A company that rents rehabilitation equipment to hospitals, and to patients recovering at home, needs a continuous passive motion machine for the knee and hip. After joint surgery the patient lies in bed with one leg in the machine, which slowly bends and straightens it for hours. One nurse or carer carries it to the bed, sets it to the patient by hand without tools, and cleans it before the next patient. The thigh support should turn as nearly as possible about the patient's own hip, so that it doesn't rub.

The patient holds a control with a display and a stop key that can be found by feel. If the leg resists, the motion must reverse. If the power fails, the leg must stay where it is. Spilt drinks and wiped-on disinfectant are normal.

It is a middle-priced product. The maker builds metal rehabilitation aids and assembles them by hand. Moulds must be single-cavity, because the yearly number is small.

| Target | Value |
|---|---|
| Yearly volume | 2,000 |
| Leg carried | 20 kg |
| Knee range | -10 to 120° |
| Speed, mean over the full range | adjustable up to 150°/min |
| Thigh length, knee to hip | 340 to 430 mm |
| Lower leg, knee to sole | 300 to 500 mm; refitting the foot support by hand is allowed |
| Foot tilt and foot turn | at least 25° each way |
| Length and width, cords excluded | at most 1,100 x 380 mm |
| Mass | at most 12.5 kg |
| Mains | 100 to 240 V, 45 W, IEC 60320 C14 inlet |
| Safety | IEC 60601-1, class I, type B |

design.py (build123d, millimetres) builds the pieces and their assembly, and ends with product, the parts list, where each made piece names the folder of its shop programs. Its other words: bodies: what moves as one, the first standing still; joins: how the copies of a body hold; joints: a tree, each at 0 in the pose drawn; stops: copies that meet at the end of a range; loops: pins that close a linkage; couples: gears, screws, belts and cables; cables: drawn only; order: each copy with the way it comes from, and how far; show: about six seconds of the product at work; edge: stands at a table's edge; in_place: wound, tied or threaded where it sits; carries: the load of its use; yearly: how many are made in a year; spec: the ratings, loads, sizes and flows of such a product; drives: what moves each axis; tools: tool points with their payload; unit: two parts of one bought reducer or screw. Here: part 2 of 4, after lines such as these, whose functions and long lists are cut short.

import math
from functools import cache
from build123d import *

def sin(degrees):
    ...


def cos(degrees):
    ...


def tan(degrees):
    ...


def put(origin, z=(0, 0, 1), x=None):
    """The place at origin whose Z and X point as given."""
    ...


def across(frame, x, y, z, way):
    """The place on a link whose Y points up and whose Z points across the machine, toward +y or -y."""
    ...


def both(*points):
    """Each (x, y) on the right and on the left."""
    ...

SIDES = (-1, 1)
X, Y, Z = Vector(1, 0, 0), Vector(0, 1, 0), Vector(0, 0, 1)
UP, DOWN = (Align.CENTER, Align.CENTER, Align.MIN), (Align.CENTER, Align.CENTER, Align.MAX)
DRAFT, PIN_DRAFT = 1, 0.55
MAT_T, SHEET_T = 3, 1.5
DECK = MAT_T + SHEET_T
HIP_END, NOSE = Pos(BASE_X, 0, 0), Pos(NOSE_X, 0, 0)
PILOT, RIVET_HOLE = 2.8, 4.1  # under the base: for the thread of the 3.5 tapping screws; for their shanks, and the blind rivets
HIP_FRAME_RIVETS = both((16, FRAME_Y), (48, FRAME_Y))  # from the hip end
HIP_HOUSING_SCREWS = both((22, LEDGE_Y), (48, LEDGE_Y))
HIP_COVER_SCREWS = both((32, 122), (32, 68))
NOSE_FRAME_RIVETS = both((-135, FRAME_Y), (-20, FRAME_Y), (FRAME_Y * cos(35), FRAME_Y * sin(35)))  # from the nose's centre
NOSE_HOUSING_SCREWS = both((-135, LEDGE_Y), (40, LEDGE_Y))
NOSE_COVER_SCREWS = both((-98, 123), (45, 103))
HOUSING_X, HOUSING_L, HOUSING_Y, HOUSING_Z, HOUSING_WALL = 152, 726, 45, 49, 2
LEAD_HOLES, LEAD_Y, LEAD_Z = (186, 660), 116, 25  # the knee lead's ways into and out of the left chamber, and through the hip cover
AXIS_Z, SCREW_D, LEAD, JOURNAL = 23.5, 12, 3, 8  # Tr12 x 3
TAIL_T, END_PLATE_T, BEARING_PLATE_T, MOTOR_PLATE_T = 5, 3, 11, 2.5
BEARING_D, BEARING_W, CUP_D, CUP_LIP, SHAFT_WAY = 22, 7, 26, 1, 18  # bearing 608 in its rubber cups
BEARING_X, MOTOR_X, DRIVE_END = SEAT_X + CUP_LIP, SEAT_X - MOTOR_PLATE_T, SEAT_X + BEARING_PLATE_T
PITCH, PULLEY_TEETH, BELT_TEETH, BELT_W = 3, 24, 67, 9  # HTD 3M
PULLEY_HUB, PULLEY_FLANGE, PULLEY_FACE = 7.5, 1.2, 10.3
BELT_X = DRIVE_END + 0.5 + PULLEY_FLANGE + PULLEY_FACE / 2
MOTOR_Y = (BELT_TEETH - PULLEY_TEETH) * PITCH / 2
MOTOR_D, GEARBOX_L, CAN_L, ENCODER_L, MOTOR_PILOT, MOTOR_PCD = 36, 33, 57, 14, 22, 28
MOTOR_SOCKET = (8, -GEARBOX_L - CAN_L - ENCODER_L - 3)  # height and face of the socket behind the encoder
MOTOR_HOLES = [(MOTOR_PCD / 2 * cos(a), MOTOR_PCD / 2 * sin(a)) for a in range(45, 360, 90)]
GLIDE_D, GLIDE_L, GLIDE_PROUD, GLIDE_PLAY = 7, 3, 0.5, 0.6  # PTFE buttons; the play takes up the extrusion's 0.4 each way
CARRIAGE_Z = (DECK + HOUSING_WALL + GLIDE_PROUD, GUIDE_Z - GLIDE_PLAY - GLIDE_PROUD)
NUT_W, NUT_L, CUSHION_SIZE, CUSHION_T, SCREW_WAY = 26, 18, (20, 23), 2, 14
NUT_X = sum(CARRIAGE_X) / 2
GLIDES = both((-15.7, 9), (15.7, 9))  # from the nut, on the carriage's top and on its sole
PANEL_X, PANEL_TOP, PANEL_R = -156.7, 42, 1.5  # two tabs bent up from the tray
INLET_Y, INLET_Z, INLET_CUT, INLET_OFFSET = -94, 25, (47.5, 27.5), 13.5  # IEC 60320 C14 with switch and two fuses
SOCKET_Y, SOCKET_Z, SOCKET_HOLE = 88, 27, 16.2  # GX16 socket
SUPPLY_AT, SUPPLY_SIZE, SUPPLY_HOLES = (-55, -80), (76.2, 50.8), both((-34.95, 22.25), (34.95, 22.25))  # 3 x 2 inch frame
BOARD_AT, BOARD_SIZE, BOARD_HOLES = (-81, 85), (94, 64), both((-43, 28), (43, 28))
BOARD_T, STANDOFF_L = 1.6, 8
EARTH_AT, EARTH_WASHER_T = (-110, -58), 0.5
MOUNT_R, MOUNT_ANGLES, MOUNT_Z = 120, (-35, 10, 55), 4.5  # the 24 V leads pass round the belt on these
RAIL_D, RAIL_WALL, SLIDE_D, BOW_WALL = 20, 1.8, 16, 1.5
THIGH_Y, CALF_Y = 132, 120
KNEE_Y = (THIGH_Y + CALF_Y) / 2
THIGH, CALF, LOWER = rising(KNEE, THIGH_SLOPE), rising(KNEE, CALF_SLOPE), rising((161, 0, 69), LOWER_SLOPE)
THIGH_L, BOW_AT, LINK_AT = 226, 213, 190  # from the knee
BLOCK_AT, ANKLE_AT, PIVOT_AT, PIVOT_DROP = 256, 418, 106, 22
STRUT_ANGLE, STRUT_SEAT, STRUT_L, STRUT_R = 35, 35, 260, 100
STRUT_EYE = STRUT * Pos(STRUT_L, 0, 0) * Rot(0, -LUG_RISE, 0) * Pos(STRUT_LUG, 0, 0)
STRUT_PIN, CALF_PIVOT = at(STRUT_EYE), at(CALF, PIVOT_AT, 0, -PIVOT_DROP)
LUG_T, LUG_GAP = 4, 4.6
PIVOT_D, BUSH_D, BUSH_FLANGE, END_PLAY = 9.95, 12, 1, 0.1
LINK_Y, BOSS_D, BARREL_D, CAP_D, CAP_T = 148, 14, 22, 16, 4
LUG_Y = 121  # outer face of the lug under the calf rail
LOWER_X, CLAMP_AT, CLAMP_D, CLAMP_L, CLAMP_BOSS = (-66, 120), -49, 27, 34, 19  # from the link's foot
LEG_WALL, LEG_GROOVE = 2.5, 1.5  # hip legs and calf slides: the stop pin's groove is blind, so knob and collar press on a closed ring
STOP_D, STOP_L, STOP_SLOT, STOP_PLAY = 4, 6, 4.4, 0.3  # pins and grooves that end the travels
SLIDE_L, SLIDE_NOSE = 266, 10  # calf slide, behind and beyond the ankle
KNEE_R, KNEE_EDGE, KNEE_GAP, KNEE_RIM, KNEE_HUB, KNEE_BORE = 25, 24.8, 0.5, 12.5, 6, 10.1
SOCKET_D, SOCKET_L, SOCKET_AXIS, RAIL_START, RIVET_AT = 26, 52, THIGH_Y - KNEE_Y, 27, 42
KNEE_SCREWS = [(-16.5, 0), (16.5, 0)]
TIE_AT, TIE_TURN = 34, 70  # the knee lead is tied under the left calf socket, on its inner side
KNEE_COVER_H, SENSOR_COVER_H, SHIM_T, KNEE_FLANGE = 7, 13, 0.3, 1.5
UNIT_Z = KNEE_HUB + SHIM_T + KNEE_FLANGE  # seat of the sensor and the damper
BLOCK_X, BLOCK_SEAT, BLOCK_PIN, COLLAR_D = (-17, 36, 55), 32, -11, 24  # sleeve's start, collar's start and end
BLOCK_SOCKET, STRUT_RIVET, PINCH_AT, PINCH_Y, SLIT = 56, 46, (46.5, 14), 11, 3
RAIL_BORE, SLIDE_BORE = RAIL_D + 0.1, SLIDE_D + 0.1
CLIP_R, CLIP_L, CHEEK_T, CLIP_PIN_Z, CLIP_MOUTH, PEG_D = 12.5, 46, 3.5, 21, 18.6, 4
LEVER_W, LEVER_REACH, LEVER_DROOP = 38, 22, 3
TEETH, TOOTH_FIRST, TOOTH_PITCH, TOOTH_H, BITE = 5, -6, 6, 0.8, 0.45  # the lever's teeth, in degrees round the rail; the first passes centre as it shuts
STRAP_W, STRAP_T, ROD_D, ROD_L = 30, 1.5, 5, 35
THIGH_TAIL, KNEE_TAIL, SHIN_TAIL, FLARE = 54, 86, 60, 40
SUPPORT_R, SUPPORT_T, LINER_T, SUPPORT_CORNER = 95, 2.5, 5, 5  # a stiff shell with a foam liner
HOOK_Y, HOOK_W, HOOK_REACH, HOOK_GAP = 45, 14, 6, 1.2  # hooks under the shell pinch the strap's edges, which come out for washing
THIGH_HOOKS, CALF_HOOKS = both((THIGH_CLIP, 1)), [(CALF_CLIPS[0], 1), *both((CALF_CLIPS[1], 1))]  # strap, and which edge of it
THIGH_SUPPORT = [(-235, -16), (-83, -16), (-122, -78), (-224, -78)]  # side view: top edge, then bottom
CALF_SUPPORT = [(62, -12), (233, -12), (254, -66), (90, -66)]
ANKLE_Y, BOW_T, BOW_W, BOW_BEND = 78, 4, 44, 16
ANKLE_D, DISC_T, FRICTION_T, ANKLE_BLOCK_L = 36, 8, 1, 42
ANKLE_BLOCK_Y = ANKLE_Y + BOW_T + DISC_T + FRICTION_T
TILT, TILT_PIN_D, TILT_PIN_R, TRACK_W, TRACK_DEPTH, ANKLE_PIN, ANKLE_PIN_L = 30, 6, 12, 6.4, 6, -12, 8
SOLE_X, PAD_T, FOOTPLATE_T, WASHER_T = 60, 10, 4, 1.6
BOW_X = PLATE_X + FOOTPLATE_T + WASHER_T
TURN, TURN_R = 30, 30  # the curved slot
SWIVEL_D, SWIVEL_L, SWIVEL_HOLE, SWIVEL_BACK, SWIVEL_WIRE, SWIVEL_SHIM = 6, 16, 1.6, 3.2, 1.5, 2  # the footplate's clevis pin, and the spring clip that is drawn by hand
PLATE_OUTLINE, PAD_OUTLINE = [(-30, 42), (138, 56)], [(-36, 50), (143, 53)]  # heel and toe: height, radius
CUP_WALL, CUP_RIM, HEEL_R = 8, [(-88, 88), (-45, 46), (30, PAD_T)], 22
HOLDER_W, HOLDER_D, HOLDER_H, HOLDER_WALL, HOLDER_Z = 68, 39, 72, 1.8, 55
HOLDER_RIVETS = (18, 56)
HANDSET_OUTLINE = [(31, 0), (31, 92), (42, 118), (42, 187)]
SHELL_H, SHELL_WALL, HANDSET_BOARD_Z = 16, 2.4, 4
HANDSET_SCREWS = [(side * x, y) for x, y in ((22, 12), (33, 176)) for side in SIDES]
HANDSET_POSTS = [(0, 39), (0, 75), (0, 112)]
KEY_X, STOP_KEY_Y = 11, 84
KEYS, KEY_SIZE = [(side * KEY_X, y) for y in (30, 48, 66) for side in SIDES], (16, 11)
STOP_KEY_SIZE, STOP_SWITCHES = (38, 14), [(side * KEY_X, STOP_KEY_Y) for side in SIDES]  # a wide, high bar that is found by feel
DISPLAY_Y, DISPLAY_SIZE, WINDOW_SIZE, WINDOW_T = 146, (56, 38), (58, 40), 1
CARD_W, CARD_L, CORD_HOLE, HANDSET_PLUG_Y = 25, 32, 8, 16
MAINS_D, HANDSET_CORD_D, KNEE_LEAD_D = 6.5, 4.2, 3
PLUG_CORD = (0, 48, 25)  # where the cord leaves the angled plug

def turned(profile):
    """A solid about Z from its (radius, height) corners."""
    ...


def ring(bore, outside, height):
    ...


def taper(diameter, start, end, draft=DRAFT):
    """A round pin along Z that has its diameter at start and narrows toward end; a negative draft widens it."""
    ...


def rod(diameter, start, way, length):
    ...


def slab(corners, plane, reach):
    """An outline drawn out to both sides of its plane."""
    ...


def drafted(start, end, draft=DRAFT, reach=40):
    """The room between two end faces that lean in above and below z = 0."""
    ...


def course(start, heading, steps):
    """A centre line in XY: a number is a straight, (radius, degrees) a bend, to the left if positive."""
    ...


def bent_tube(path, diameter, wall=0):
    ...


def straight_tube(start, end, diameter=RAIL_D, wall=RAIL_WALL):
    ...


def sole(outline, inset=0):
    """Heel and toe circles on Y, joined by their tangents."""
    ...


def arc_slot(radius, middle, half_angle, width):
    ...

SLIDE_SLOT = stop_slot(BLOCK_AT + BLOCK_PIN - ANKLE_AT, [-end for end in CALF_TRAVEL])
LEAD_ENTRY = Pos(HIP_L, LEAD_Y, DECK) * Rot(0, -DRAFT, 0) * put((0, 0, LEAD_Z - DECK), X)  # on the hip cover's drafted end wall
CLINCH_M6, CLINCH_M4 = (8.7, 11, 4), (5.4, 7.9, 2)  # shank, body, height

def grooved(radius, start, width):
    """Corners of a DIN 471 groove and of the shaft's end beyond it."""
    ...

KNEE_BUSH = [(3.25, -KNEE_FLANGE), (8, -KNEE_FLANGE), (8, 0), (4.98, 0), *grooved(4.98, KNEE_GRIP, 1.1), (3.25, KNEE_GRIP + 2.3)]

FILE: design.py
STRUT_WAY = Vector(cos(STRUT_ANGLE), -sin(STRUT_ANGLE), 0)  # in the calf block


@cache
def calf_block_body():
    """X runs along the rail and Y up."""
    start, collar, end = BLOCK_X
    with BuildPart() as body:
        add(rod(SOCKET_D, (start, 0, 0), X, collar - start))
        add(rod(COLLAR_D, (collar, 0, 0), X, end - collar))
        add(rod(SOCKET_D - 0.2, (0, 0, 0), STRUT_WAY, BLOCK_SOCKET))
        add(slab([(10, 0), (30, -21), (end - 4, -22), (end - 4, 0)], Plane.XY, 2))  # web
        with Locations(PINCH_AT):
            add([taper(16.4, 0, side * PINCH_Y) for side in SIDES])
            add([taper(6.4, 0, side * PINCH_Y, -1.5) for side in SIDES], mode=Mode.SUBTRACT)
        for side in SIDES:  # the nut goes in on whichever side faces the leg
            with BuildSketch(Plane((*PINCH_AT, side * COLLAR_D / 2), x_dir=X, z_dir=Z * -side)):
                RegularPolygon(5.15, 6, major_radius=False)
            extrude(amount=6, taper=DRAFT, mode=Mode.SUBTRACT)
        add(slab([(collar, 0), (collar - 0.3, 14), (collar + 1.8, 14), (collar + 1.5, 0), (collar + 1.8, -14), (collar - 0.3, -14)],
                 Plane.XZ.offset(-10), 10), mode=Mode.SUBTRACT)  # frees the collar from the sleeve
        add(drafted(start, end), mode=Mode.INTERSECT)
        add(Rot(0, 0, -STRUT_ANGLE) * drafted(-BLOCK_SOCKET, BLOCK_SOCKET), mode=Mode.INTERSECT)
    return body.part


def pinch_slit(beyond=0):
    start, end = BLOCK_X[1] + 1, BLOCK_X[2] + beyond
    mouth = SLIT / 2 + (end - start) * tan(DRAFT)
    return slab([(start, -SLIT / 2), (end, -mouth), (end, mouth), (start, SLIT / 2)], Plane.XZ.offset(-12), 12)


def strut_core(beyond=0):
    """The cast hollow behind the strut's socket; it stops short of the rail"""
    with BuildPart() as core:
        add(rod(RAIL_D - 2.5, (0, 0, 0), STRUT_WAY, BLOCK_SOCKET + beyond))
        split(bisect_by=Plane.XZ.offset(SOCKET_D / 2), keep=Keep.TOP)
    return core.part


def drilled(diameter, depth):
    """A blind hole down from z = 0, with the drill's point."""
    return turned([(0, 0), (diameter / 2, 0), (diameter / 2, -depth), (0, -depth - diameter / 2 / tan(59))])


def make_calf_block():
    start, _, end = BLOCK_X
    with BuildPart() as block:
        add(calf_block_body())
        add([pinch_slit(), strut_core()], mode=Mode.SUBTRACT)
        add(rod(SLIDE_BORE, (start, 0, 0), X, end - start), mode=Mode.SUBTRACT)
        with Locations(put((start, 0, 0), -X)):
            add(drilled(RAIL_BORE, BLOCK_SEAT - start), mode=Mode.SUBTRACT)
        with Locations(put(STRUT_WAY * BLOCK_SOCKET, STRUT_WAY)):
            add(drilled(RAIL_BORE, BLOCK_SOCKET - STRUT_SEAT), mode=Mode.SUBTRACT)
        add(rod(STOP_D, (BLOCK_PIN, 0, 0), -Y, SOCKET_D), mode=Mode.SUBTRACT)
        add(rod(RIVET_HOLE, STRUT_WAY * STRUT_RIVET, STRUT_WAY.cross(Z), SOCKET_D), mode=Mode.SUBTRACT)
    return block.part


SLIDE_HOLES = [(0, 6.5), (ANKLE_PIN, STOP_D)]  # place from the ankle, diameter


def make_calf_slide():
    middle, length = SLIDE_SLOT
    with BuildPart() as slide:
        add(straight_tube(-SLIDE_L, SLIDE_NOSE, SLIDE_D, LEG_WALL))
        add([rod(diameter, (x, -SLIDE_D, 0), Y, 2 * SLIDE_D) for x, diameter in SLIDE_HOLES], mode=Mode.SUBTRACT)
        with BuildSketch(Plane.XY.offset(LEG_GROOVE - SLIDE_D / 2)):
            with Locations((middle, 0)):
                SlotOverall(length, STOP_SLOT)
        extrude(amount=-SLIDE_D / 2, mode=Mode.SUBTRACT)
    return slide.part


# Knees

def knee_socket():
    """The rail's room in a knee half."""
    with BuildPart() as room:
        with Locations(put((0, 0, SOCKET_AXIS), X)):
            add(taper(RAIL_BORE, RAIL_START - 7, SOCKET_L, -PIN_DRAFT))
        Cylinder(RAIL_START, 60, mode=Mode.SUBTRACT)
    return room.part


@cache
def knee_moulding():
    edge, floor = KNEE_EDGE, KNEE_GAP + 3
    with BuildPart() as half:
        add(rod(SOCKET_D, (15, 0, SOCKET_AXIS), X, SOCKET_L - 15))
        chamfer(half.edges().sort_by(Axis.X)[-1], 0.8)
        add(turned([(0, -8), (KNEE_R + 0.6, -8), (KNEE_R + 0.4, KNEE_GAP), (edge - 1, KNEE_GAP), (edge - 1, KNEE_RIM),
                    (KNEE_R + 0.1, KNEE_RIM), (KNEE_R + 0.3, 20), (0, 20)]), mode=Mode.SUBTRACT)  # room for the other half and the cover
        add(turned([(KNEE_BORE / 2, KNEE_GAP), (edge, KNEE_GAP), (KNEE_R, SOCKET_AXIS), (edge, KNEE_RIM), (edge - 2, KNEE_RIM), (edge - 2.2, floor),
                    (8.6, floor), (8.5, KNEE_HUB), (KNEE_BORE / 2, KNEE_HUB)]))
        with Locations(*KNEE_SCREWS):
            add(taper(6.6, floor, KNEE_RIM))
            add(taper(2.35, KNEE_RIM, floor - 1, PIN_DRAFT), mode=Mode.SUBTRACT)
        add(knee_socket(), mode=Mode.SUBTRACT)
    return half.part


def make_right_knee_half():
    with BuildPart() as half:
        add(knee_moulding())
        add(rod(RIVET_HOLE, (RIVET_AT, 0, SOCKET_AXIS), Y, SOCKET_D), mode=Mode.SUBTRACT)
    return half.part


def make_left_knee_half():
    with BuildPart() as half:
        add(make_right_knee_half())
        mirror(about=Plane.XZ, mode=Mode.REPLACE)
    return half.part


def knee_cover_skin(height):
    with BuildPart() as skin:
        add(taper(2 * KNEE_EDGE, 0, height))
        fillet(skin.edges().sort_by(Axis.Z)[-1], 2.5)
    return skin.part


def make_knee_cover(height=KNEE_COVER_H):
    edge, wall = KNEE_EDGE, 2
    with BuildPart() as cover:
        add(knee_cover_skin(height))
        add(taper(2 * (edge - wall), 0, height - wall), mode=Mode.SUBTRACT)
        with Locations(*KNEE_SCREWS):
            add(taper(9, height - wall, 0))
            add(turned([(0, 0), (1.75, 0), (1.6, height - 3), (3, height - 3), (3.1, height), (0, height)]), mode=Mode.SUBTRACT)
        add(taper(9.6, height - wall, height - wall - 4))
        with BuildSketch(Plane.XY.offset(height - wall - 4)):  # D socket for the shaft of sensor or damper
            Circle(3.05)
            with Locations((0, 4.55)):
                Rectangle(8, 6, mode=Mode.SUBTRACT)
        extrude(amount=4, taper=PIN_DRAFT, mode=Mode.SUBTRACT)
    return cover.part


LEAD_WAY, LEAD_NOTCH = X.rotate(Axis.Z, 50), 5.4  # where the lead leaves the sensor's cover


def lead_notch():
    with BuildPart() as gap:
        with BuildSketch(Plane(LEAD_WAY * (KNEE_R - 1.5), x_dir=LEAD_WAY, z_dir=Z)):
            Rectangle(4, LEAD_NOTCH)
        extrude(amount=LEAD_NOTCH, taper=2)
    return gap.part


def make_sensor_cover():
    with BuildPart() as cover:
        add(make_knee_cover(SENSOR_COVER_H))
        add(lead_notch(), mode=Mode.SUBTRACT)
    return cover.part


def make_knee_bush():
    return turned(KNEE_BUSH)


def make_knee_washer():
    return ring(10.4, 46, 2 * KNEE_GAP)


# Clips, straps and supports

def clip_room(reach=CLIP_L / 2):
    """The rail's room in a clip, open below, with the peg that keeps the clip from turning."""
    with BuildPart() as room:
        with BuildSketch(Plane.YZ):
            Circle(RAIL_D / 2)
            Polygon((-CLIP_MOUTH / 2, -3), (-CLIP_MOUTH / 2, -5), (-CLIP_MOUTH / 2 - 2.5, -14), (CLIP_MOUTH / 2 + 2.5, -14), (CLIP_MOUTH / 2, -5), (CLIP_MOUTH / 2, -3), align=None)
        extrude(amount=reach, both=True)
        add(rod(PEG_D, (0, 0, RAIL_D / 2 - 1.5), Z, 3), mode=Mode.SUBTRACT)
    return room.part


def make_clip():
    with BuildPart() as clip:
        with BuildSketch(Plane.YZ):
            with BuildLine():
                ThreePointArc((CLIP_R, 0), (0, CLIP_R), (-CLIP_R, 0))
                Polyline((-CLIP_R, 0), (0.2 - CLIP_R, -8), (CLIP_R - 0.2, -8), (CLIP_R, 0))
            make_face()
        extrude(amount=CLIP_L / 2, both=True)
        with BuildSketch(Plane.YZ.offset(-CLIP_L / 2), Plane.YZ.offset(CLIP_L / 2 - CHEEK_T)):
            with BuildLine():
                eye = CenterArc((0, CLIP_PIN_Z), 5.5, 20, 140)
                Polyline(eye @ 1, (-11, 5), (11, 5), eye @ 0)
            make_face()
        cheeks = extrude(amount=CHEEK_T, mode=Mode.PRIVATE)
        inner = CLIP_L / 2 - CHEEK_T
        add(cheeks - slab([(-inner, 5), (inner, 5), (inner + 0.3, 30), (-inner - 0.3, 30)], Plane.XZ, CLIP_R))
        add(drafted(-CLIP_L / 2, CLIP_L / 2), mode=Mode.INTERSECT)
        add(clip_room(), mode=Mode.SUBTRACT)
        add(rod(4, (-CLIP_L / 2, 0, CLIP_PIN_Z), X, CLIP_L), mode=Mode.SUBTRACT)
    return clip.part


def make_clip_lever():
    """A cam buckle's lever. Shut, it lies past centre and squeezes the strap by 30 %; the strap's pull draws the outer teeth in. Y points away from the leg."""
    barrel, leaf, tips = 3.8, 2.5, CLIP_R + STRAP_T - BITE
    spots = [(tips if k % 2 else tips + TOOTH_H, TOOTH_FIRST + (k - 1) * TOOTH_PITCH / 2) for k in range(2 * TEETH + 1)]
    teeth = [(radius * sin(angle), radius * cos(angle) - CLIP_PIN_Z) for radius, angle in spots]
    tip = barrel - LEVER_REACH * tan(LEVER_DROOP)
    with BuildPart() as lever:
        with BuildSketch(Plane.YZ):
            Circle(barrel)
            Polygon((teeth[0][0] - 0.2, 0), *teeth, (teeth[-1][0] + 0.2, barrel - leaf), (LEVER_REACH, tip - leaf), (LEVER_REACH, tip), (0, barrel), align=None)
            Circle(4.2 / 2, mode=Mode.SUBTRACT)
        extrude(amount=LEVER_W / 2, both=True)
        with Locations((0, LEVER_REACH - 35.1)):
            Cylinder(35, 30, mode=Mode.INTERSECT)
    return lever.part


def strap_path(rail_y, support, tail, flare=0):
    """From one rolled end up over a clip, under the support, and over the other clip; flare leads the tails round the lower frames."""
    over, under, centre = CLIP_R + STRAP_T / 2, SUPPORT_R + STRAP_T / 2, support[-1][1] + SUPPORT_R
    apart = math.hypot(rail_y, centre)
    slope = math.degrees(math.asin((over + under) / apart) - math.atan2(centre, rail_y))
    out = [math.sqrt(apart**2 - (over + under) ** 2), (over, flare - 90 - slope), *([24, (8, -flare)] if flare else []), tail, ((ROD_D + STRAP_T) / 2, 270 if flare else -270)]
    half = course((0, centre - under), 0, [(under, slope), *out])
    return ((-(half @ 1).X, (half @ 1).Y), 180 if flare else 0, [*out[::-1], (under, 2 * slope), *out])


THIGH_STRAP = strap_path(THIGH_Y, THIGH_SUPPORT, THIGH_TAIL)
KNEE_STRAP = strap_path(CALF_Y, CALF_SUPPORT, KNEE_TAIL, FLARE)
SHIN_STRAP = strap_path(CALF_Y, CALF_SUPPORT, SHIN_TAIL, FLARE)


def bent_strip(path, width, thickness):
    line = course(*path)
    with BuildPart() as strip:
        with BuildSketch(Plane(line @ 0, x_dir=Z, z_dir=line % 0)):
            Rectangle(width, thickness)
        sweep(path=line)
    return strip.part


def make_thigh_strap():
    return bent_strip(THIGH_STRAP, STRAP_W, STRAP_T)


def make_knee_strap():
    return bent_strip(KNEE_STRAP, STRAP_W, STRAP_T)


def make_shin_strap():
    return bent_strip(SHIN_STRAP, STRAP_W, STRAP_T)


def make_strap_rod():
    with BuildPart() as bar:
        Cylinder(ROD_D / 2, ROD_L)
    return bar.part


def trough(side_view, inset=0):
    return rod(2 * (SUPPORT_R - inset), (side_view[0][0] - 40, 0, side_view[-1][1] + SUPPORT_R), X, 280)


def support_layer(side_view, outer, inner):
    """What lies between two depths under a support's outer face."""
    with BuildPart() as layer:
        with BuildSketch(Plane.XZ) as outline:
            Polygon(*side_view, align=None)
            fillet(outline.vertices().group_by(Axis.Y)[-1], SUPPORT_CORNER)
        extrude(amount=SUPPORT_R, both=True)
        add(trough(side_view, outer), mode=Mode.INTERSECT)
        add(trough(side_view, inner), mode=Mode.SUBTRACT)
    return layer.part


def hook_blocks(side_view, hooks, start, end, width):
    """Upright blocks that narrow downward, from start to end beyond the straps' edges."""
    bottom = side_view[-1][1]
    with BuildPart() as blocks:
        with BuildSketch(Plane.XY.offset(bottom + 22)):
            with Locations(*both(*[(x + side * (STRAP_W + start + end) / 2, HOOK_Y) for x, side in hooks])):
                Rectangle(end - start, width)
        extrude(amount=-22, taper=DRAFT)
    return blocks.part


def hook_windows(side_view, hooks):
    """The openings through which the mould forms the hooks."""
    return hook_blocks(side_view, hooks, -HOOK_REACH - 1, 0.5, HOOK_W + 2) & trough(side_view, -HOOK_GAP)


def support_shell(side_view, hooks):
    with BuildPart() as shell:
        add(hook_blocks(side_view, hooks, -HOOK_REACH, SUPPORT_T + 0.5, HOOK_W))
        add(trough(side_view, -HOOK_GAP - SUPPORT_T), mode=Mode.INTERSECT)
        add(trough(side_view, SUPPORT_T / 2), mode=Mode.SUBTRACT)
        add(support_layer(side_view, 0.01, SUPPORT_T))
        add(hook_windows(side_view, hooks), mode=Mode.SUBTRACT)
    return shell.part


def make_thigh_shell():
    return support_shell(THIGH_SUPPORT, THIGH_HOOKS)


def make_calf_shell():
    return support_shell(CALF_SUPPORT, CALF_HOOKS)


def make_thigh_support():
    return support_layer(THIGH_SUPPORT, SUPPORT_T, SUPPORT_T + LINER_T)


def make_calf_support():
    return support_layer(CALF_SUPPORT, SUPPORT_T, SUPPORT_T + LINER_T)


# Foot

ANKLE_BLOCK = [(3.1, 0), (ANKLE_D / 2, 0), (ANKLE_D / 2, ANKLE_BLOCK_L - 1.5), (ANKLE_D / 2 - 1.5, ANKLE_BLOCK_L), (3.1, ANKLE_BLOCK_L)]
ANKLE_DISC = [(3.1, 0), (ANKLE_D / 2, 0), (ANKLE_D / 2, DISC_T - 0.5), (ANKLE_D / 2 - 0.5, DISC_T), (3.1, DISC_T)]
TILT_ARC = TILT - math.degrees((TRACK_W - TILT_PIN_D) / 2 / TILT_PIN_R)
TURN_ARC = TURN - math.degrees(0.2 / TURN_R)


def track_gate(side):
    """The tilt pin's way out to the rim: with the knobs out, the bow is drawn off and turned round"""
    with BuildSketch() as gate:
        SlotCenterPoint((0, side * ANKLE_D / 2), (0, side * (TILT_PIN_R + 1)), TRACK_W)
    return gate.sketch


def make_ankle_block():
    with BuildPart() as block:
        add(turned(ANKLE_BLOCK))
        with Locations(put((-ANKLE_D / 2, 0, CALF_Y - ANKLE_BLOCK_Y), -X)):
            add(drilled(SLIDE_BORE, ANKLE_D / 2 + SLIDE_NOSE), mode=Mode.SUBTRACT)
        add(rod(STOP_D, (ANKLE_PIN, 0, ANKLE_BLOCK_L), -Z, ANKLE_PIN_L), mode=Mode.SUBTRACT)
        with BuildSketch():  # the tilt pin's two tracks, one for the reversed bow
            add([arc_slot(TILT_PIN_R, middle, TILT_ARC, TRACK_W) for middle in (90, 270)])
            add([track_gate(side) for side in SIDES])
        extrude(amount=TRACK_DEPTH, dir=Z, mode=Mode.SUBTRACT)
    return block.part


def make_ankle_disc():
    with BuildPart() as disc:
        add(turned(ANKLE_DISC))
        add(rod(TILT_PIN_D, (TILT_PIN_R, 0, 0), Z, DISC_T), mode=Mode.SUBTRACT)
    return disc.part


def make_friction_washer():
    with BuildPart() as washer:
        add(ring(6.5, ANKLE_D - 1, FRICTION_T))
        add(rod(TILT_PIN_D + 0.3, (TILT_PIN_R, 0, 0), Z, FRICTION_T), mode=Mode.SUBTRACT)
    return washer.part


ANKLE_ARM = BOW_X - BOW_BEND
ANKLE_PATH = ((0, -ANKLE_Y - BOW_T / 2), 0, [ANKLE_ARM, (BOW_BEND + BOW_T / 2, 90), 2 * (ANKLE_Y - BOW_BEND), (BOW_BEND + BOW_T / 2, 90), ANKLE_ARM])
EAR_HOLE = CLINCH_M6[0] - 0.05  # the nut's knurled shank bites into it


def bow_tongue():
    """What the bow's back gains below the ankle, for the curved slot"""
    with BuildSketch() as tongue:
        with BuildLine():
            arc = CenterArc((0, 0), TURN_R + 10, 232, 76)
            Polyline(arc @ 1, (44, -BOW_W / 2), (-44, -BOW_W / 2), arc @ 0)
        make_face()
    return tongue.sketch


def turn_slot():
    return arc_slot(TURN_R, 270, TURN_ARC, 6.4)


def make_ankle_bow():
    with BuildPart() as bow:
        add(bent_strip(ANKLE_PATH, BOW_W, BOW_T))
        add([rod(BOW_W, (0, side * ANKLE_Y, 0), Y * side, BOW_T) for side in SIDES])
        with BuildSketch(Plane.YZ.offset(BOW_X)):
            add(bow_tongue())
        extrude(amount=BOW_T, dir=X)
        with BuildSketch(Plane.YZ.offset(BOW_X)):
            add(turn_slot())
            Circle(6.2 / 2)
        extrude(amount=BOW_T, dir=X, mode=Mode.SUBTRACT)
        with BuildSketch(Plane.XZ):
            Circle(EAR_HOLE / 2)
            with Locations((0, -TILT_PIN_R)):
                Circle(TILT_PIN_D / 2)
        extrude(amount=ANKLE_Y + BOW_T, both=True, mode=Mode.SUBTRACT)
    return bow.part


PLATE_HOLES = [(0, SWIVEL_D + 0.1), (-TURN_R, CLINCH_M6[0]), *[(HOLDER_Z + z, RIVET_HOLE) for z in HOLDER_RIVETS]]  # height, diameter


def make_footplate():
    with BuildPart() as plate:
        with BuildSketch():
            add(sole(PLATE_OUTLINE))
            for y, diameter in PLATE_HOLES:
                with Locations((0, y)):
                    Circle(diameter / 2, mode=Mode.SUBTRACT)
        extrude(amount=-FOOTPLATE_T)
    return plate.part


def heel_round():
    """What is taken off behind the heel."""
    tip = PAD_OUTLINE[0][0] - PAD_OUTLINE[0][1]
    with BuildPart() as corner:
        with BuildSketch(Plane.YZ):
            with BuildLine():
                arc = CenterArc((tip + HEEL_R - 1, HEEL_R), HEEL_R, 270, -75)
                Polyline(arc @ 1, (tip - 60, (arc @ 1).Y), (tip - 60, 0), arc @ 0)
            make_face()
        extrude(amount=120, both=True)
    return corner.part


def make_foot_pad():
    """Sole and heel cup; Z points up the leg."""
    depth = CUP_RIM[0][1]
    with BuildPart() as pad:
        extrude(sole(PAD_OUTLINE), amount=depth, taper=DRAFT)
        with BuildSketch(Plane.XY.offset(PAD_T)):
            add(sole(PAD_OUTLINE, CUP_WALL + 2))
        with BuildSketch(Plane.XY.offset(depth)):
            add(sole(PAD_OUTLINE, CUP_WALL))
        loft(ruled=True, mode=Mode.SUBTRACT)
        with BuildSketch(Plane.YZ):
            with BuildLine():
                ThreePointArc(*CUP_RIM)
                Polyline(CUP_RIM[2], (220, PAD_T), (220, depth), CUP_RIM[0])
            make_face()
        extrude(amount=60, both=True, mode=Mode.SUBTRACT)
        add(heel_round(), mode=Mode.SUBTRACT)
        with Locations(*[(0, y) for y, _ in PLATE_HOLES]):  # room for nuts and rivets
            add(taper(13, 0, 6, 3), mode=Mode.SUBTRACT)
    return pad.part


def holder_body(wall):
    with BuildPart() as body:
        with BuildSketch(Plane((0, 0, HOLDER_H), x_dir=X, z_dir=-Z)):
            RectangleRounded(HOLDER_D + 2 * (HOLDER_H * tan(DRAFT) - wall), HOLDER_W + 2 * (HOLDER_H * tan(DRAFT) - wall), 7 - wall)
        extrude(amount=HOLDER_H - wall, taper=DRAFT)
        fillet(body.faces().sort_by(Axis.Z)[0].edges(), 5 - wall)
    return body.part


HOLDER_BACK = Pos(-HOLDER_D / 2, 0, 0) * Rot(0, -DRAFT, 0)  # the drafted wall that lies on the footplate


def holder_moulding():
    with BuildPart() as holder:
        add(holder_body(0))
        add(holder_body(HOLDER_WALL), mode=Mode.SUBTRACT)
        add(slab([(-9, 0), (9, 0), (20, HOLDER_H), (-20, HOLDER_H)], Plane.YZ.offset(11), 19), mode=Mode.SUBTRACT)  # the cord's way in
    return holder.part


def make_holder():
    with BuildPart() as holder:
        add(holder_moulding())
        with Locations(HOLDER_BACK):
            add([rod(RIVET_HOLE, (-1, 0, z), X, 4) for z in HOLDER_RIVETS], mode=Mode.SUBTRACT)
    return holder.part


# Hand controller: each shell has its rim on z = 0

HANDSET_L = HANDSET_OUTLINE[-1][1]


def handset_outline(inset=0):
    with BuildSketch() as outline:
        Polygon(*HANDSET_OUTLINE, *[(-x, y) for x, y in HANDSET_OUTLINE[::-1]], align=None)
        fillet(outline.vertices().filter_by_position(Axis.Y, 1, HANDSET_L - 1), 40)
        fillet(outline.vertices().filter_by(lambda corner: not 1 < corner.Y < HANDSET_L - 1), 10)
        if inset:
            offset(amount=-inset)
    return outline.sketch


@cache
def shell_body(wall):
    with BuildPart() as body:
        extrude(handset_outline(wall), amount=SHELL_H - wall, taper=1.5)
        fillet(body.faces().sort_by(Axis.Z)[-1].edges(), 6 - wall)
    return body.part


def shell_openings():
    """Ways for the cord's bush and the chip card, half in each shell."""
    with BuildPart() as openings:
        with BuildSketch(Plane.XZ.offset(1)):
            with Locations((0, -2)):
                SlotCenterToCenter(4, CORD_HOLE, rotation=90)
        extrude(amount=-5)
        with Locations((0, HANDSET_L - 1, -1)):
            Box(CARD_W + 0.6, 5, 3.2)
    return openings.part

def make_front_shell():
    roof, seat = SHELL_H - SHELL_WALL, HANDSET_BOARD_Z + BOARD_T
    with BuildPart() as shell:
        add(shell_body(0))
        add(shell_body(SHELL_WALL), mode=Mode.SUBTRACT)
        extrude(handset_outline(SHELL_WALL / 2), amount=1.7, mode=Mode.SUBTRACT)  # rebate for the back's lip
        with Locations(*HANDSET_SCREWS):
            add(taper(6, seat, roof + 1, -DRAFT))
            add(rod(2.3, (0, 0, seat), Z, roof - seat + 0.6), mode=Mode.SUBTRACT)
        with BuildSketch(Plane.XY.offset(roof)):
            with Locations(*KEYS):
                RectangleRounded(KEY_SIZE[0] + 0.6, KEY_SIZE[1] + 0.6, 3.3)
            with Locations((0, STOP_KEY_Y)):
                RectangleRounded(STOP_KEY_SIZE[0] + 0.6, STOP_KEY_SIZE[1] + 0.6, 3.3)
            with Locations((0, DISPLAY_Y)):
                RectangleRounded(WINDOW_SIZE[0] - 6, WINDOW_SIZE[1] - 6, 2)
        extrude(amount=SHELL_WALL, mode=Mode.SUBTRACT)
        with BuildSketch(Plane.XY.offset(SHELL_H)):
            with Locations((0, DISPLAY_Y)):
                RectangleRounded(WINDOW_SIZE[0] + 0.4, WINDOW_SIZE[1] + 0.4, 3.2)
        extrude(amount=-WINDOW_T, mode=Mode.SUBTRACT)
        add(shell_openings(), mode=Mode.SUBTRACT)
    return shell.part


SCREW_SEAT = 0.5  # of the four screws, toward the front from the shells' seam


def make_back_shell():
    roof = SHELL_H - SHELL_WALL
    with BuildPart() as shell:
        add(shell_body(0))
        add(shell_body(SHELL_WALL), mode=Mode.SUBTRACT)
        with BuildSketch():
            add(handset_outline(SHELL_WALL / 2 + 0.1))
            add(handset_outline(SHELL_WALL), mode=Mode.SUBTRACT)
        extrude(amount=-1.5)
        with Locations(*HANDSET_SCREWS):
            add(turned([(0, -HANDSET_BOARD_Z), (3.6, -HANDSET_BOARD_Z), (4.4, -2), (4.7, roof + 1), (0, roof + 1)]))
            add(turned([(0, -HANDSET_BOARD_Z), (1.6, -HANDSET_BOARD_Z), (1.6, -SCREW_SEAT), (3, -SCREW_SEAT), (3.3, SHELL_H), (0, SHELL_H)]), mode=Mode.SUBTRACT)
        with Locations(*HANDSET_POSTS):
            add(taper(2.6, -HANDSET_BOARD_Z, roof, -DRAFT))
        add(shell_openings(), mode=Mode.SUBTRACT)
    return shell.part


MAT_Z = SHELL_H - SHELL_WALL - 1  # underside of the keypad's mat


def make_keypad():
    middle = (KEYS[0][1] + STOP_KEY_Y) / 2
    with BuildPart() as keypad:
        with BuildSketch(Plane.XY.offset(MAT_Z)):
            with Locations((0, middle)):
                RectangleRounded(47, 76, 4)
        extrude(amount=1)
        with BuildSketch(Plane.XY.offset(MAT_Z)):  # the rim stands on the board
            with Locations((0, middle)):
                RectangleRounded(47, 76, 4)
                RectangleRounded(43, 72, 2, mode=Mode.SUBTRACT)
        extrude(amount=HANDSET_BOARD_Z + BOARD_T - MAT_Z)
        with BuildSketch(Plane.XY.offset(MAT_Z + 1)):
            with Locations(*KEYS):
                RectangleRounded(*KEY_SIZE, 3)
        extrude(amount=SHELL_WALL + 0.6, taper=2)
        with BuildSketch(Plane.XY.offset(MAT_Z + 1)):
            with Locations((0, STOP_KEY_Y)):
                RectangleRounded(*STOP_KEY_SIZE, 3)
        extrude(amount=SHELL_WALL + 2, taper=2)
        with Locations(*KEYS, *STOP_SWITCHES):  # plungers over the switches
            add(taper(4, MAT_Z, MAT_Z - 1.8))
    return keypad.part


def make_window():
    with BuildPart() as window:
        with BuildSketch():
            RectangleRounded(*WINDOW_SIZE, 3)
        extrude(amount=WINDOW_T)
    return window.part


def make_handset_board():
    with BuildPart() as board:
        with BuildSketch():
            add(handset_outline(SHELL_WALL + 1.6))
            with Locations((0, 4)):
                RectangleRounded(14, 10, 2, mode=Mode.SUBTRACT)  # clears the cord's bush
            with Locations(*HANDSET_SCREWS):
                Circle(3.2 / 2, mode=Mode.SUBTRACT)
        extrude(amount=BOARD_T)
    return board.part


def make_motor_board():
    with BuildPart() as board:
        with BuildSketch():
            RectangleRounded(*BOARD_SIZE, 2)
            with Locations(*BOARD_HOLES):
                Circle(3.2 / 2, mode=Mode.SUBTRACT)
        extrude(amount=BOARD_T)
    return board.part


# Bought units

def flatted(solid, start):
    """An 8 mm shaft along Z with a flat toward +X, from start to its end."""
    with BuildPart() as shaft:
        add(solid)
        with Locations((JOURNAL - 1, 0, start)):
            Box(JOURNAL, JOURNAL, 40, align=UP, mode=Mode.SUBTRACT)
    return shaft.part


def make_lead_screw():
    """Rolled Tr12 x 3 with machined ends; z = 0 is the bearing's shoulder."""
    tail, r = HOUSING_X + 1 - BEARING_X, JOURNAL / 2
    tip = tail - TAIL_T - 1
    return flatted(turned([(0, tip), (r - 0.5, tip), (r - 0.02, tip + 0.5), (r - 0.02, tail), (SCREW_D / 2, tail), (SCREW_D / 2, 0), (r, 0),
                           *grooved(r, BEARING_W, 0.9)[:4], (r, 31), (r - 0.5, 31.5), (0, 31.5)]), 12)


def make_lead_nut():
    with BuildPart() as nut:
        Box(NUT_W, NUT_W, NUT_L)
        chamfer(nut.edges(), 1.5)
        Hole(SCREW_D / 2 + 0.05)
    return nut.part


def make_gearmotor():
    rear = -GEARBOX_L - CAN_L
    with BuildPart() as motor:
        add(turned([(0, rear - ENCODER_L), (16, rear - ENCODER_L), (16, rear), (17, rear), (17.9, rear + 1), (17.9, -GEARBOX_L - 0.5), (17.5, -GEARBOX_L), (MOTOR_D / 2, 0.5 - GEARBOX_L),
                    (MOTOR_D / 2, 0), (MOTOR_PILOT / 2, 0), (MOTOR_PILOT / 2, 2.5), (4.05, 2.5), (4.05, -7), (0, -7)]))
        add(rod(MOTOR_D, (0, 0, rear + 8), Z, 36))  # flux ring
        with Locations(*MOTOR_HOLES):
            Cylinder(3 / 2, 7, align=DOWN, mode=Mode.SUBTRACT)
        with Locations((0, *MOTOR_SOCKET)):
            Box(18, 6, 3, align=UP)  # keyed plug of motor and encoder
    return motor.part


def make_motor_shaft():
    return flatted(turned([(0, -7), (4, -7), (4, 19.6), (3.6, 20), (0, 20)]), 5)


def make_pulley():
    """One flange, at the hub: the two pulleys face opposite ways, and each guides one edge of the belt."""
    over = PULLEY_TEETH * PITCH / math.tau - 0.38
    with BuildPart() as pulley:
        Cylinder(8, PULLEY_HUB, align=UP)
        with Locations((0, 0, PULLEY_HUB)):
            Cylinder(13, PULLEY_FLANGE, align=UP)
        with BuildSketch(Plane.XY.offset(PULLEY_HUB + PULLEY_FLANGE)):
            Circle(over)
            with PolarLocations(over, PULLEY_TEETH):
                RectangleRounded(2.56, 2.1, 0.7, mode=Mode.SUBTRACT)
        extrude(amount=PULLEY_FACE)
        Cylinder(JOURNAL / 2, 60, mode=Mode.SUBTRACT)
        add(rod(4, (0, 0, PULLEY_HUB / 2), X, 9), mode=Mode.SUBTRACT)
    return pulley.part


def make_belt():
    radius = PULLEY_TEETH * PITCH / math.tau
    line = course((0, radius), 0, [MOTOR_Y, (radius, -180), MOTOR_Y, (radius, -180)])
    tooth = [(-1, 0.38), (-0.65, 1.3), (0, 1.55), (0.65, 1.3), (1, 0.38)]  # along and inside the pitch line
    spots = [((k + 0.5 + along / PITCH) / BELT_TEETH, depth) for k in range(BELT_TEETH) for along, depth in tooth]
    with BuildPart() as belt:
        with BuildSketch():
            with Locations((MOTOR_Y / 2, 0)):
                SlotCenterToCenter(MOTOR_Y, 2 * (radius + 0.8))
            Polygon(*[line @ share + (line % share).cross(Z) * depth for share, depth in spots[::-1]], align=None, mode=Mode.SUBTRACT)
        extrude(amount=BELT_W / 2, both=True)
    return belt.part


def make_power_supply():
    with BuildPart() as supply:
        Box(*SUPPLY_SIZE, BOARD_T, align=UP)
        with Locations(*SUPPLY_HOLES):
            Cylinder(3.2 / 2, 4, mode=Mode.SUBTRACT)
        with Locations((0, 0, BOARD_T)):
            with Locations((7.6, 2)):  # transformer
                Box(15, 28, 19, align=UP)
                Box(21, 15, 23.4, align=UP)
            with Locations((-20.5, -10)):  # mains choke
                Box(10, 12, 16, align=UP)
            with Locations((-12, 10)):
                Cylinder(6.5, 22, align=UP)
            with Locations(*both((23.6, 8.6))):
                Cylinder(4.2, 17, align=UP)
            with Locations((-34.5, 0), (34.5, 0)):  # keyed plugs, mains and 24 V
                Box(6, 12, 10, align=UP)
    return supply.part


C14_MOUTH = [(-12.3, -8.3), (12.3, -8.3), (12.3, 3.3), (7.3, 8.3), (-7.3, 8.3), (-12.3, 3.3)]  # IEC 60320
C14_PINS = [(-7, -2), (7, -2), (0, 2)]


def make_mains_inlet():
    length, width = INLET_CUT
    with BuildPart() as inlet:
        with BuildSketch():
            RectangleRounded(31, 51.5, 2)
        extrude(amount=3)
        with BuildSketch():
            RectangleRounded(width - 0.4, length - 0.4, 2.3)
        extrude(amount=-24)
        with Locations((0, -INLET_OFFSET, 0)):
            add(slab(C14_MOUTH, Plane.XY, 13.5), mode=Mode.SUBTRACT)
            with Locations(*[(x, y, -32) for x, y in C14_PINS]):
                Box(2, 4, 33.5, align=UP)
        with Locations(*[(side * 4, 14, -24) for side in SIDES]):
            Box(0.8, 4.8, 8, align=DOWN)  # tabs behind fuses and switch
        add(slab([(-8.8, 2), (8.8, 2), (8.8, 6.5), (0, 4), (-8.8, 3.6)], Plane.XZ.offset(-14), 6.3))  # rocker
        with Locations((0, 0.3, 3)):
            Box(23, 7, 0.8, align=UP)  # fuse drawer
        for side in SIDES:  # snaps behind the panel
            add(slab([(side * (width / 2 - 0.5), -SHEET_T - 0.1), (side * (width / 2 + 0.7), -SHEET_T - 0.1), (side * (width / 2 - 0.5), -9)], Plane.XZ, 4))
    return inlet.part


CONNECTOR_L = 56


def make_mains_connector():
    with BuildPart() as connector:
        with BuildSketch(Plane.XY.offset(-13.5)):
            Polygon(*C14_MOUTH, align=None)
            offset(amount=-0.3)
            with Locations(*C14_PINS):
                Rectangle(1.95, 3.95, mode=Mode.SUBTRACT)  # spring contacts
        extrude(amount=17)
        for z, size in ((3.5, (25, 18, 4)), (26, (24, 17, 4)), (40, (12, 12, 4))):
            with BuildSketch(Plane.XY.offset(z)):
                RectangleRounded(*size)
        loft(ruled=True)
        add(turned([(0, 40), (5.5, 40), (5, 51), (6.5, 52), (6.5, 54), (4.5, CONNECTOR_L), (0, CONNECTOR_L)]))
    return connector.part


def make_mains_plug():
    """Angled CEE 7/7; the pins point to -Z and the cord leaves along +Y."""
    with BuildPart() as plug:
        add(turned([(0, 0), (18.4, 0), (18.4, 17.5), (19.5, 17.5), (19.5, 22), (16, 31), (11, 34), (0, 34)]))
        with Locations((-18.4, 0), (18.4, 0)):
            Box(5, 5.4, 17.5, align=UP, mode=Mode.SUBTRACT)
        with Locations((0, -20.2), (0, 20.2)):
            Box(9, 10, 17.5, align=UP, mode=Mode.SUBTRACT)
        add(rod(5.2, (0, 10, 0), Z, 16), mode=Mode.SUBTRACT)
        with Locations(put((0, 0, PLUG_CORD[2]), Y)):
            add(taper(15, 5, PLUG_CORD[1], 4))
            add([rod(15 - 0.7 * k, (0, 0, 26 + 4.5 * k), Z, 2.5) for k in range(5)])
    return plug.part


def make_plug_pins():
    with BuildPart() as pins:
        with Locations((-9.5, 0), (9.5, 0)):
            Cylinder(4.8 / 2, 19, align=DOWN)
        fillet(pins.edges().group_by(Axis.Z)[0], 1.7)
        with Locations((0, -15.6, 1), (0, 15.6, 1)):
            Box(5, 0.8, 16.5, align=UP)  # earth contacts
    return pins.part


def make_handset_socket():
    return turned([(0, -12), (5, -12), (5, -7.5), (8, -7.5), (8, -2.5), (9.5, -2.5), (9.5, 0), (8, 0), (8, 11.5), (6.6, 11.5), (6.6, 1), (0, 1)])


HANDSET_PLUG_L = 40


def make_handset_plug():
    with BuildPart() as plug:
        add(turned([(0, 1), (6.45, 1), (6.45, 11.5), (8, 11.5), (8, 4.5), (9.5, 4.5), (9.5, 15), (8.5, 15), (8.5, 29), (5.5, 32), (5.5, HANDSET_PLUG_L), (0, HANDSET_PLUG_L)]))
        with Locations((0, 0, HANDSET_PLUG_L - 3.5)):
            Box(17, 5, 5)  # cord clamp
    return plug.part


def strain_relief(hole, cord):
    r, bore = hole / 2, cord / 2 + 0.05
    return turned([(bore, -7.2), (r - 0.9, -7.2), (r + 0.5, -2.6), (r - 0.05, -2.6), (r - 0.05, 0), (r + 1.5, 0), (r + 1.5, 4), (r + 0.7, 4.8), (bore, 4.8)])


RING_TERMINAL_HOLE = 4.3  # hole in the ring
RING_TERMINAL_B = 8  # ring's outer diameter
RING_TERMINAL_T = 0.75  # ring thickness
RING_TERMINAL_F = 7  # from the stud's axis to the sleeve
RING_TERMINAL_H = 10  # sleeve length
RING_TERMINAL_BARREL = 3.3  # barrel's outer diameter; its bore is BARREL - 2 T
RING_TERMINAL_BARRELL = 4.8  # barrel length
RING_TERMINAL_SLEEVE = 4.3  # sleeve diameter before crimping


def make_ring_terminal_terminal():
    with BuildPart() as terminal:
        with BuildSketch():
            Circle(RING_TERMINAL_B / 2)
            with Locations((RING_TERMINAL_F / 2 - 0.1, 0)):
                Rectangle(RING_TERMINAL_F - 0.2, 0.85 * RING_TERMINAL_BARREL)  # the neck, which runs into the barrel
            Circle(RING_TERMINAL_HOLE / 2, mode=Mode.SUBTRACT)
        extrude(amount=RING_TERMINAL_T)
        with BuildSketch(Plane.YZ.offset(RING_TERMINAL_F - 0.8)):
            with Locations((0, RING_TERMINAL_BARREL / 2)):
                Circle(RING_TERMINAL_BARREL / 2)
                Circle(RING_TERMINAL_BARREL / 2 - RING_TERMINAL_T, mode=Mode.SUBTRACT)
        extrude(amount=RING_TERMINAL_BARRELL)
    return terminal.part


def make_ring_terminal_sleeve():
    with BuildPart() as sleeve:
        with BuildSketch(Plane.YZ.offset(RING_TERMINAL_F)):
            with Locations((0, RING_TERMINAL_BARREL / 2)):
                Circle(RING_TERMINAL_SLEEVE / 2)
                Circle(RING_TERMINAL_BARREL / 2 + 0.03, mode=Mode.SUBTRACT)
        extrude(amount=RING_TERMINAL_H)
        fillet(sleeve.edges().filter_by(GeomType.CIRCLE).group_by(Axis.X)[-1].sort_by(SortBy.RADIUS)[-1], 0.2)
    return sleeve.part


def make_cable_mount():
    with BuildPart() as mount:
        Box(12, 12, 1.5, align=UP)
        with Locations(put((0, -1.25, MOUNT_Z), Y)):
            add(ring(5, 7, 2.5))
    return mount.part


CABLE_TIE_BUNDLE = KNEE_LEAD_D  # the tie is the knee lead's strain relief inside the sensor cover
CABLE_TIE_W = 2.5  # strap width
CABLE_TIE_T = 1  # strap thickness
CABLE_TIE_HEAD_L = 5  # head length, along the strap
CABLE_TIE_HEAD_W = 4.7  # width over all, across the head or its screw eye
CABLE_TIE_HEAD_H = 3.6  # head height, outward from the bundle
CABLE_TIE_HOLE = 0  # screw hole in the eye, 0 without one
CABLE_TIE_EYE_T = 0  # thickness of the eye, 0 without one


def make_cable_tie_tie():
    r = CABLE_TIE_BUNDLE / 2
    with BuildPart() as tie:
        with Locations((-r - CABLE_TIE_T / 2, 0, -r - CABLE_TIE_HEAD_H / 2)):
            Box(CABLE_TIE_HEAD_L, CABLE_TIE_HEAD_W, CABLE_TIE_HEAD_H)
            fillet(tie.edges().filter_by(Axis.Z), CABLE_TIE_HEAD_L / 5)
            fillet(tie.faces().sort_by(Axis.Z)[0].edges(), CABLE_TIE_T / 3)
            Box(CABLE_TIE_T * 2, CABLE_TIE_W + 0.6, CABLE_TIE_HEAD_H, mode=Mode.SUBTRACT)  # the slot for the tail
            Box(CABLE_TIE_T, CABLE_TIE_W, CABLE_TIE_HEAD_H)  # the tail, cut flush
        with BuildSketch(Plane.XZ):  # the strap leaves the head sideways and comes back down into it
            Circle(r + CABLE_TIE_T)
            with Locations((-(r + CABLE_TIE_T) / 2, -(r + CABLE_TIE_T) / 2)):
                Rectangle(r + CABLE_TIE_T, r + CABLE_TIE_T)
            Circle(r, mode=Mode.SUBTRACT)
            with Locations((-r / 2, -r / 2)):
                Rectangle(r, r, mode=Mode.SUBTRACT)
        extrude(amount=CABLE_TIE_W / 2, both=True)
        if CABLE_TIE_HOLE:  # the screw eye below the head, its back flush with the head's side, so that the tail runs along the wall
            with BuildSketch(Plane((-r - CABLE_TIE_T / 2 - CABLE_TIE_HEAD_L / 2, 0, -r - CABLE_TIE_HEAD_H - CABLE_TIE_HOLE), (0, 1, 0), (1, 0, 0))):
                Circle(CABLE_TIE_HOLE)
                with Locations((0, CABLE_TIE_HOLE / 2 + 0.5)):
                    Rectangle(1.4 * CABLE_TIE_HOLE, CABLE_TIE_HOLE + 1)
                Circle(CABLE_TIE_HOLE / 2, mode=Mode.SUBTRACT)
            extrude(amount=CABLE_TIE_EYE_T)
    return tie.part


TIED_LEAD = (SOCKET_D + KNEE_LEAD_D) / 2


def make_lead_tie():
    """A cable tie round the knee's socket and the lead, which lies toward +X."""
    loop = [(-TIED_LEAD, KNEE_LEAD_D / 2), (0, SOCKET_D / 2)]
    with BuildPart() as tie:
        with BuildSketch(Plane.XY.rotated((0, 0, 90))):
            add(sole(loop, -CABLE_TIE_T))
            add(sole(loop), mode=Mode.SUBTRACT)
        extrude(amount=CABLE_TIE_W / 2, both=True)
        with Locations((0, (SOCKET_D + CABLE_TIE_HEAD_H) / 2 + 0.1)):
            Box(CABLE_TIE_HEAD_L, CABLE_TIE_HEAD_H, CABLE_TIE_HEAD_W)
    return tie.part


def knee_unit(height):
    """Case of the sensor or the damper; its forked ears float on the knee's screw bosses."""
    with BuildPart() as case:
        with BuildSketch():
            RectangleRounded(36, 12, 2)
            with Locations(*[(1.2 * x, y) for x, y in KNEE_SCREWS]):
                SlotOverall(13.4, 6.6, mode=Mode.SUBTRACT)
        extrude(amount=1.5)
        Cylinder(11, KNEE_RIM + height - 6.1 - UNIT_Z, align=UP)
        Cylinder(3.05, 4, align=UP, mode=Mode.SUBTRACT)
    return case.part


def make_knee_damper():
    return knee_unit(KNEE_COVER_H)


def make_knee_sensor():
    return knee_unit(SENSOR_COVER_H)


def make_unit_shaft():
    tip = -UNIT_Z - KNEE_RIM - 4.8
    with BuildPart() as shaft:
        add(turned([(0, tip), (2.6, tip), (3, tip + 0.4), (3, 4), (0, 4)]))
        with Locations((0, 4.5, tip)):
            Box(8, 6, 6, align=UP, mode=Mode.SUBTRACT)
    return shaft.part


def make_display():
    with BuildPart() as display:
        Box(*DISPLAY_SIZE, 7, align=UP)
    return display.part


def make_card_reader():
    with BuildPart() as reader:
        with Locations((0, -CARD_L / 2 - 5, HANDSET_BOARD_Z)):
            Box(CARD_W + 6, CARD_L - 4, 6.5, align=DOWN)
        Box(CARD_W, 2 * CARD_L, 0.75, mode=Mode.SUBTRACT)
    return reader.part


def make_chip_card():
    with BuildPart() as card:
        add(slab([(-22, 0), (22, 0), (20, 13), (4, 13), (0, 10), (-20, 10)], Plane.XY, 5.5))  # grip
        fillet(card.edges().filter_by(Axis.Z), 1)
        Box(CARD_W, CARD_L, 0.8, align=(Align.CENTER, Align.MAX, Align.CENTER))
    return card.part


def knob(diameter, height, stud):
    """A knurled knob with a dished face on an M6 stud."""
    r = diameter / 2
    with BuildPart() as grip:
        add(turned([(0, -stud), (2.5, -stud), (3, 0.5 - stud), (3, 0), (7.5, 0), (7.5, 4), (r - 1, 5), (r, 6), (r, height - 1.5), (r - 1.5, height),
                    (0.6 * r, height), (0.5 * r, height - 3), (0, height - 3)]))
        with Locations((0, 0, 5)):
            with PolarLocations(r, 36):
                Box(1.1, 1.1, height, rotation=(0, 0, 45), align=UP, mode=Mode.SUBTRACT)
    return grip.part


THIGH_STUD = 12


def make_thigh_knob():
    return knob(32, 16, THIGH_STUD)


def make_calf_knob():
    return knob(32, 16, 25)


def make_ankle_knob():
    return knob(40, 19, 60)


def make_wing_screw():
    with BuildPart() as screw:
        add(slab([(-6, 3), (6, 3), (16, 8), (16, 16), (-16, 16), (-16, 8)], Plane.XZ, 2.5))
        fillet(screw.edges().filter_by(Axis.Y), 3)
        add(turned([(0, -14), (3, -14), (3, 0), (7, 0), (6, 12), (0, 12)]))
    return screw.part


def tube_plug(diameter, wall):
    r, bore = diameter / 2, diameter / 2 - wall + 0.2
    ribs = [corner for z in (-10, -7, -4) for corner in ((bore - 1, z), (bore, z + 0.5), (bore, z + 1.5), (bore - 1, z + 1.5))]
    return turned([(0, 0), (bore - 2.2, 0), (bore - 2.2, -10), *ribs, (bore - 1, 0), (r, 0), (r, 1.8), (r - 1.2, 3), (0, 3)])


def flanged_bush(length):
    return turned([(5, -BUSH_FLANGE), (9, -BUSH_FLANGE), (9, 0), (BUSH_D / 2, 0), (BUSH_D / 2, length - 0.3), (BUSH_D / 2 - 0.3, length), (5, length)])


# Standard parts

def socket_screw(d, length, head, key):
    """A screw from the corners of its head, with a hexagon socket."""
    top = head[-1][1]
    with BuildPart() as screw:
        add(turned([(0, -length), (0.4 * d, -length), (d / 2, 0.1 * d - length), *head, (0, top)]))
        with BuildSketch(Plane.XY.offset(top)):
            RegularPolygon(key / 2, 6, major_radius=False)
        extrude(amount=-0.4 * d, mode=Mode.SUBTRACT)
    return screw.part


def button_screw(d, length, head, key):
    return socket_screw(d, length, [(d / 2, 0), (head / 2, 0), (head / 2, 0.08 * d), (0.42 * head, 0.3 * d), (0.24 * head, 0.55 * d)], key)


def countersunk_screw(d, length, key):
    return socket_screw(d, length, [(d / 2, -0.62 * d), (1.12 * d, 0)], key)


def pan_screw(d, length, head, high, point):
    with BuildPart() as screw:
        add(turned([(0, -length), (d / 2 - point / 2, -length), (d / 2, point - length), (d / 2, 0), (head / 2, 0), (head / 2, 0.55 * high), (0.33 * head, high), (0, high)]))
        with Locations((0, 0, high)):
            for turn in (0, 90):
                Box(d, 0.2 * d, high, rotation=(0, 0, turn), mode=Mode.SUBTRACT)
    return screw.part


def tapping_screw(d, length):
    return pan_screw(d, length, 1.9 * d, 0.83 * d, 0.8 * d)


def hexagon_nut(d, flats, height):
    with BuildPart() as nut:
        with BuildSketch():
            RegularPolygon(flats / 2, 6, major_radius=False)
            Circle(d / 2, mode=Mode.SUBTRACT)
        extrude(amount=height)
    return nut.part


def clinch_nut(d, shank, body, height):
    return turned([(d / 2, -0.9), (shank / 2, -0.9), (shank / 2, 0), (body / 2, 0), (body / 2, height), (d / 2, height)])


def grooved_pin(d, length):
    return turned([(0, 0), (d / 2 - 0.4, 0), (d / 2, 0.4), (d / 2, length - 0.4), (d / 2 - 0.4, length), (0, length)])


def blind_rivet(grip):
    return turned([(0, -grip - 3.2), (2.1, -grip - 3.2), (2.8, -grip - 1.5), (2, -grip), (2, 0), (4.2, 0), (4.2, 0.6), (2.7, 1.4), (1.2, 1.7), (1.2, 0.5), (0, 0.5)])


def make_clip_pin():
    return turned([(0, -CLIP_L), (1.6, -CLIP_L), (2, 0.6 - CLIP_L), (2, 0), (4.5, 0), (4.5, 3), (3.5, 4), (0, 4)])


def clevis_pin(d, length, head, high, hole, back):
    """A headed pin with a cross hole that lies back from its end."""
    r = d / 2 - 0.02
    with BuildPart() as pin:
        add(turned([(0, -length), (r - 0.4, -length), (r, 0.4 - length), (r, 0), (head / 2, 0), (head / 2, high), (0, high)]))
        add(rod(hole, (-d, 0, back - length), X, 2 * d), mode=Mode.SUBTRACT)
    return pin.part


def spring_clip(d, wire):
    """One leg goes through a pin of diameter d, along X; the other is bent round the pin."""
    over, ease, turn = (d + wire) / 2, 3, 40
    low, start = (over + ease) * cos(turn) - ease, (over + ease) * sin(turn)
    return bent_tube(((-8, 0), 0, [19, (low / 2, 180), 11 - start, (ease, -turn), (over, 2 * turn), (ease, -turn), 2]), wire)


def circlip(d, thickness, width):
    inner, lug = d / 2 - 0.2, 3.2
    with BuildPart() as clip:
        with BuildSketch():
            with Locations((0, 0.2 * width)):
                Circle(inner + 0.8 * width)
            Rectangle(0.8 * d, inner + lug, align=(Align.CENTER, Align.MAX))
            Circle(inner + lug, mode=Mode.INTERSECT)
            Circle(inner, mode=Mode.SUBTRACT)
            Rectangle(0.22 * d, d, align=(Align.CENTER, Align.MAX), mode=Mode.SUBTRACT)
            with Locations(*[(side * 0.26 * d, -inner - 1.3) for side in SIDES]):
                Circle(0.6, mode=Mode.SUBTRACT)
        extrude(amount=thickness)
    return clip.part


# Places; of a pair, the first lies on the right

def on_screw(x, y=0):
    """On the lead screw's axis, or beside it; Z points to the foot and Y up."""
    return put((x, y, AXIS_Z), X, Y)


def knee_half(frame, side, out):
    """In a knee's middle plane: out is 1 for the thigh's half and -1 for the calf's."""
    return frame * put((0, side * KNEE_Y, 0), Y * side * out, X * -out)


def strap_rolls(path):
    centre = course(path[0], path[1], path[2][:1]).edge().arc_center
    return [Pos(side * -centre.X, centre.Y) for side in SIDES]


def under_base(at_hip, at_nose):
    return [frame * put((x, y, MAT_T), -Z) for frame, points in ((HIP_END, at_hip), (NOSE, at_nose)) for x, y in points]


BASE_RIVETS = under_base(HIP_FRAME_RIVETS, NOSE_FRAME_RIVETS)
BASE_SCREWS, COVER_SCREWS = under_base(HIP_HOUSING_SCREWS, NOSE_HOUSING_SCREWS), under_base(HIP_COVER_SCREWS, NOSE_COVER_SCREWS)
TAIL, MOTOR = put((HOUSING_X - TAIL_T, 0, AXIS_Z), -X, -Y), on_screw(MOTOR_X, MOTOR_Y)
HALF_TOOTH = Rot(0, 0, 180 / PULLEY_TEETH)
PULLEY_MIDDLE = Pos(0, 0, -PULLEY_HUB - PULLEY_FLANGE - PULLEY_FACE / 2)
PULLEYS = [on_screw(BELT_X) * HALF_TOOTH * Rot(180, 0, 0) * PULLEY_MIDDLE, on_screw(BELT_X, MOTOR_Y) * PULLEY_MIDDLE]
CARRIAGE, NUT = Pos(STRUT_PIN.X, 0, 0), on_screw(STRUT_PIN.X + NUT_X)
GLIDE_PLACES = [CARRIAGE * put((NUT_X + x, y, z), Z * side) * Pos(0, 0, GLIDE_PROUD - GLIDE_L) for z, side in zip(CARRIAGE_Z, SIDES) for x, y in GLIDES]
LEAD_BUSHES = [*[put((x, HOUSING_Y, LEAD_Z), Y) for x in LEAD_HOLES], HIP_END * LEAD_ENTRY]
INLET = NOSE * put((PANEL_X, INLET_Y, INLET_Z), -X, -Z)
CONNECTOR = INLET * Pos(0, -INLET_OFFSET, 0)
SOCKET = NOSE * put((PANEL_X + SHEET_T, SOCKET_Y, SOCKET_Z), -X, Z)
EARTH = NOSE * put((*EARTH_AT, DECK + EARTH_WASHER_T), Z, -Y)
CLAMPS = [across(LOWER, CLAMP_AT, side * THIGH_Y, 0, side) for side in SIDES]
LINK_ENDS = ((THIGH, -LINK_AT), (LOWER, 0))
PIVOTS = [*[across(frame, x, side * LINK_Y, 0, side) for frame, x in LINK_ENDS for side in SIDES],
          *[across(CALF, PIVOT_AT, side * LUG_Y, -PIVOT_DROP, -side) for side in SIDES]]
STRUT_FOOT = across(STRUT_EYE, 0, -LUG_GAP / 2 - LUG_T, 0, 1)
THIGH_HALVES, CALF_HALVES = [knee_half(THIGH, side, 1) for side in SIDES], [knee_half(CALF, side, -1) for side in SIDES]
PLAIN_COVERS, SENSOR_COVER = [half * Pos(0, 0, KNEE_RIM) for half in (THIGH_HALVES[0], *CALF_HALVES)], THIGH_HALVES[1] * put((0, 0, KNEE_RIM), Z, -X)
KNEE_BUSHES = [half * put((0, 0, KNEE_HUB + SHIM_T), -Z, X) for half in THIGH_HALVES]
LEAD_TIE = CALF * put((TIE_AT, CALF_Y, 0), X, (0, -sin(TIE_TURN), -cos(TIE_TURN)))
PINCHES = [across(CALF, BLOCK_AT + PINCH_AT[0], side * CALF_Y, PINCH_AT[1], side) for side in SIDES]
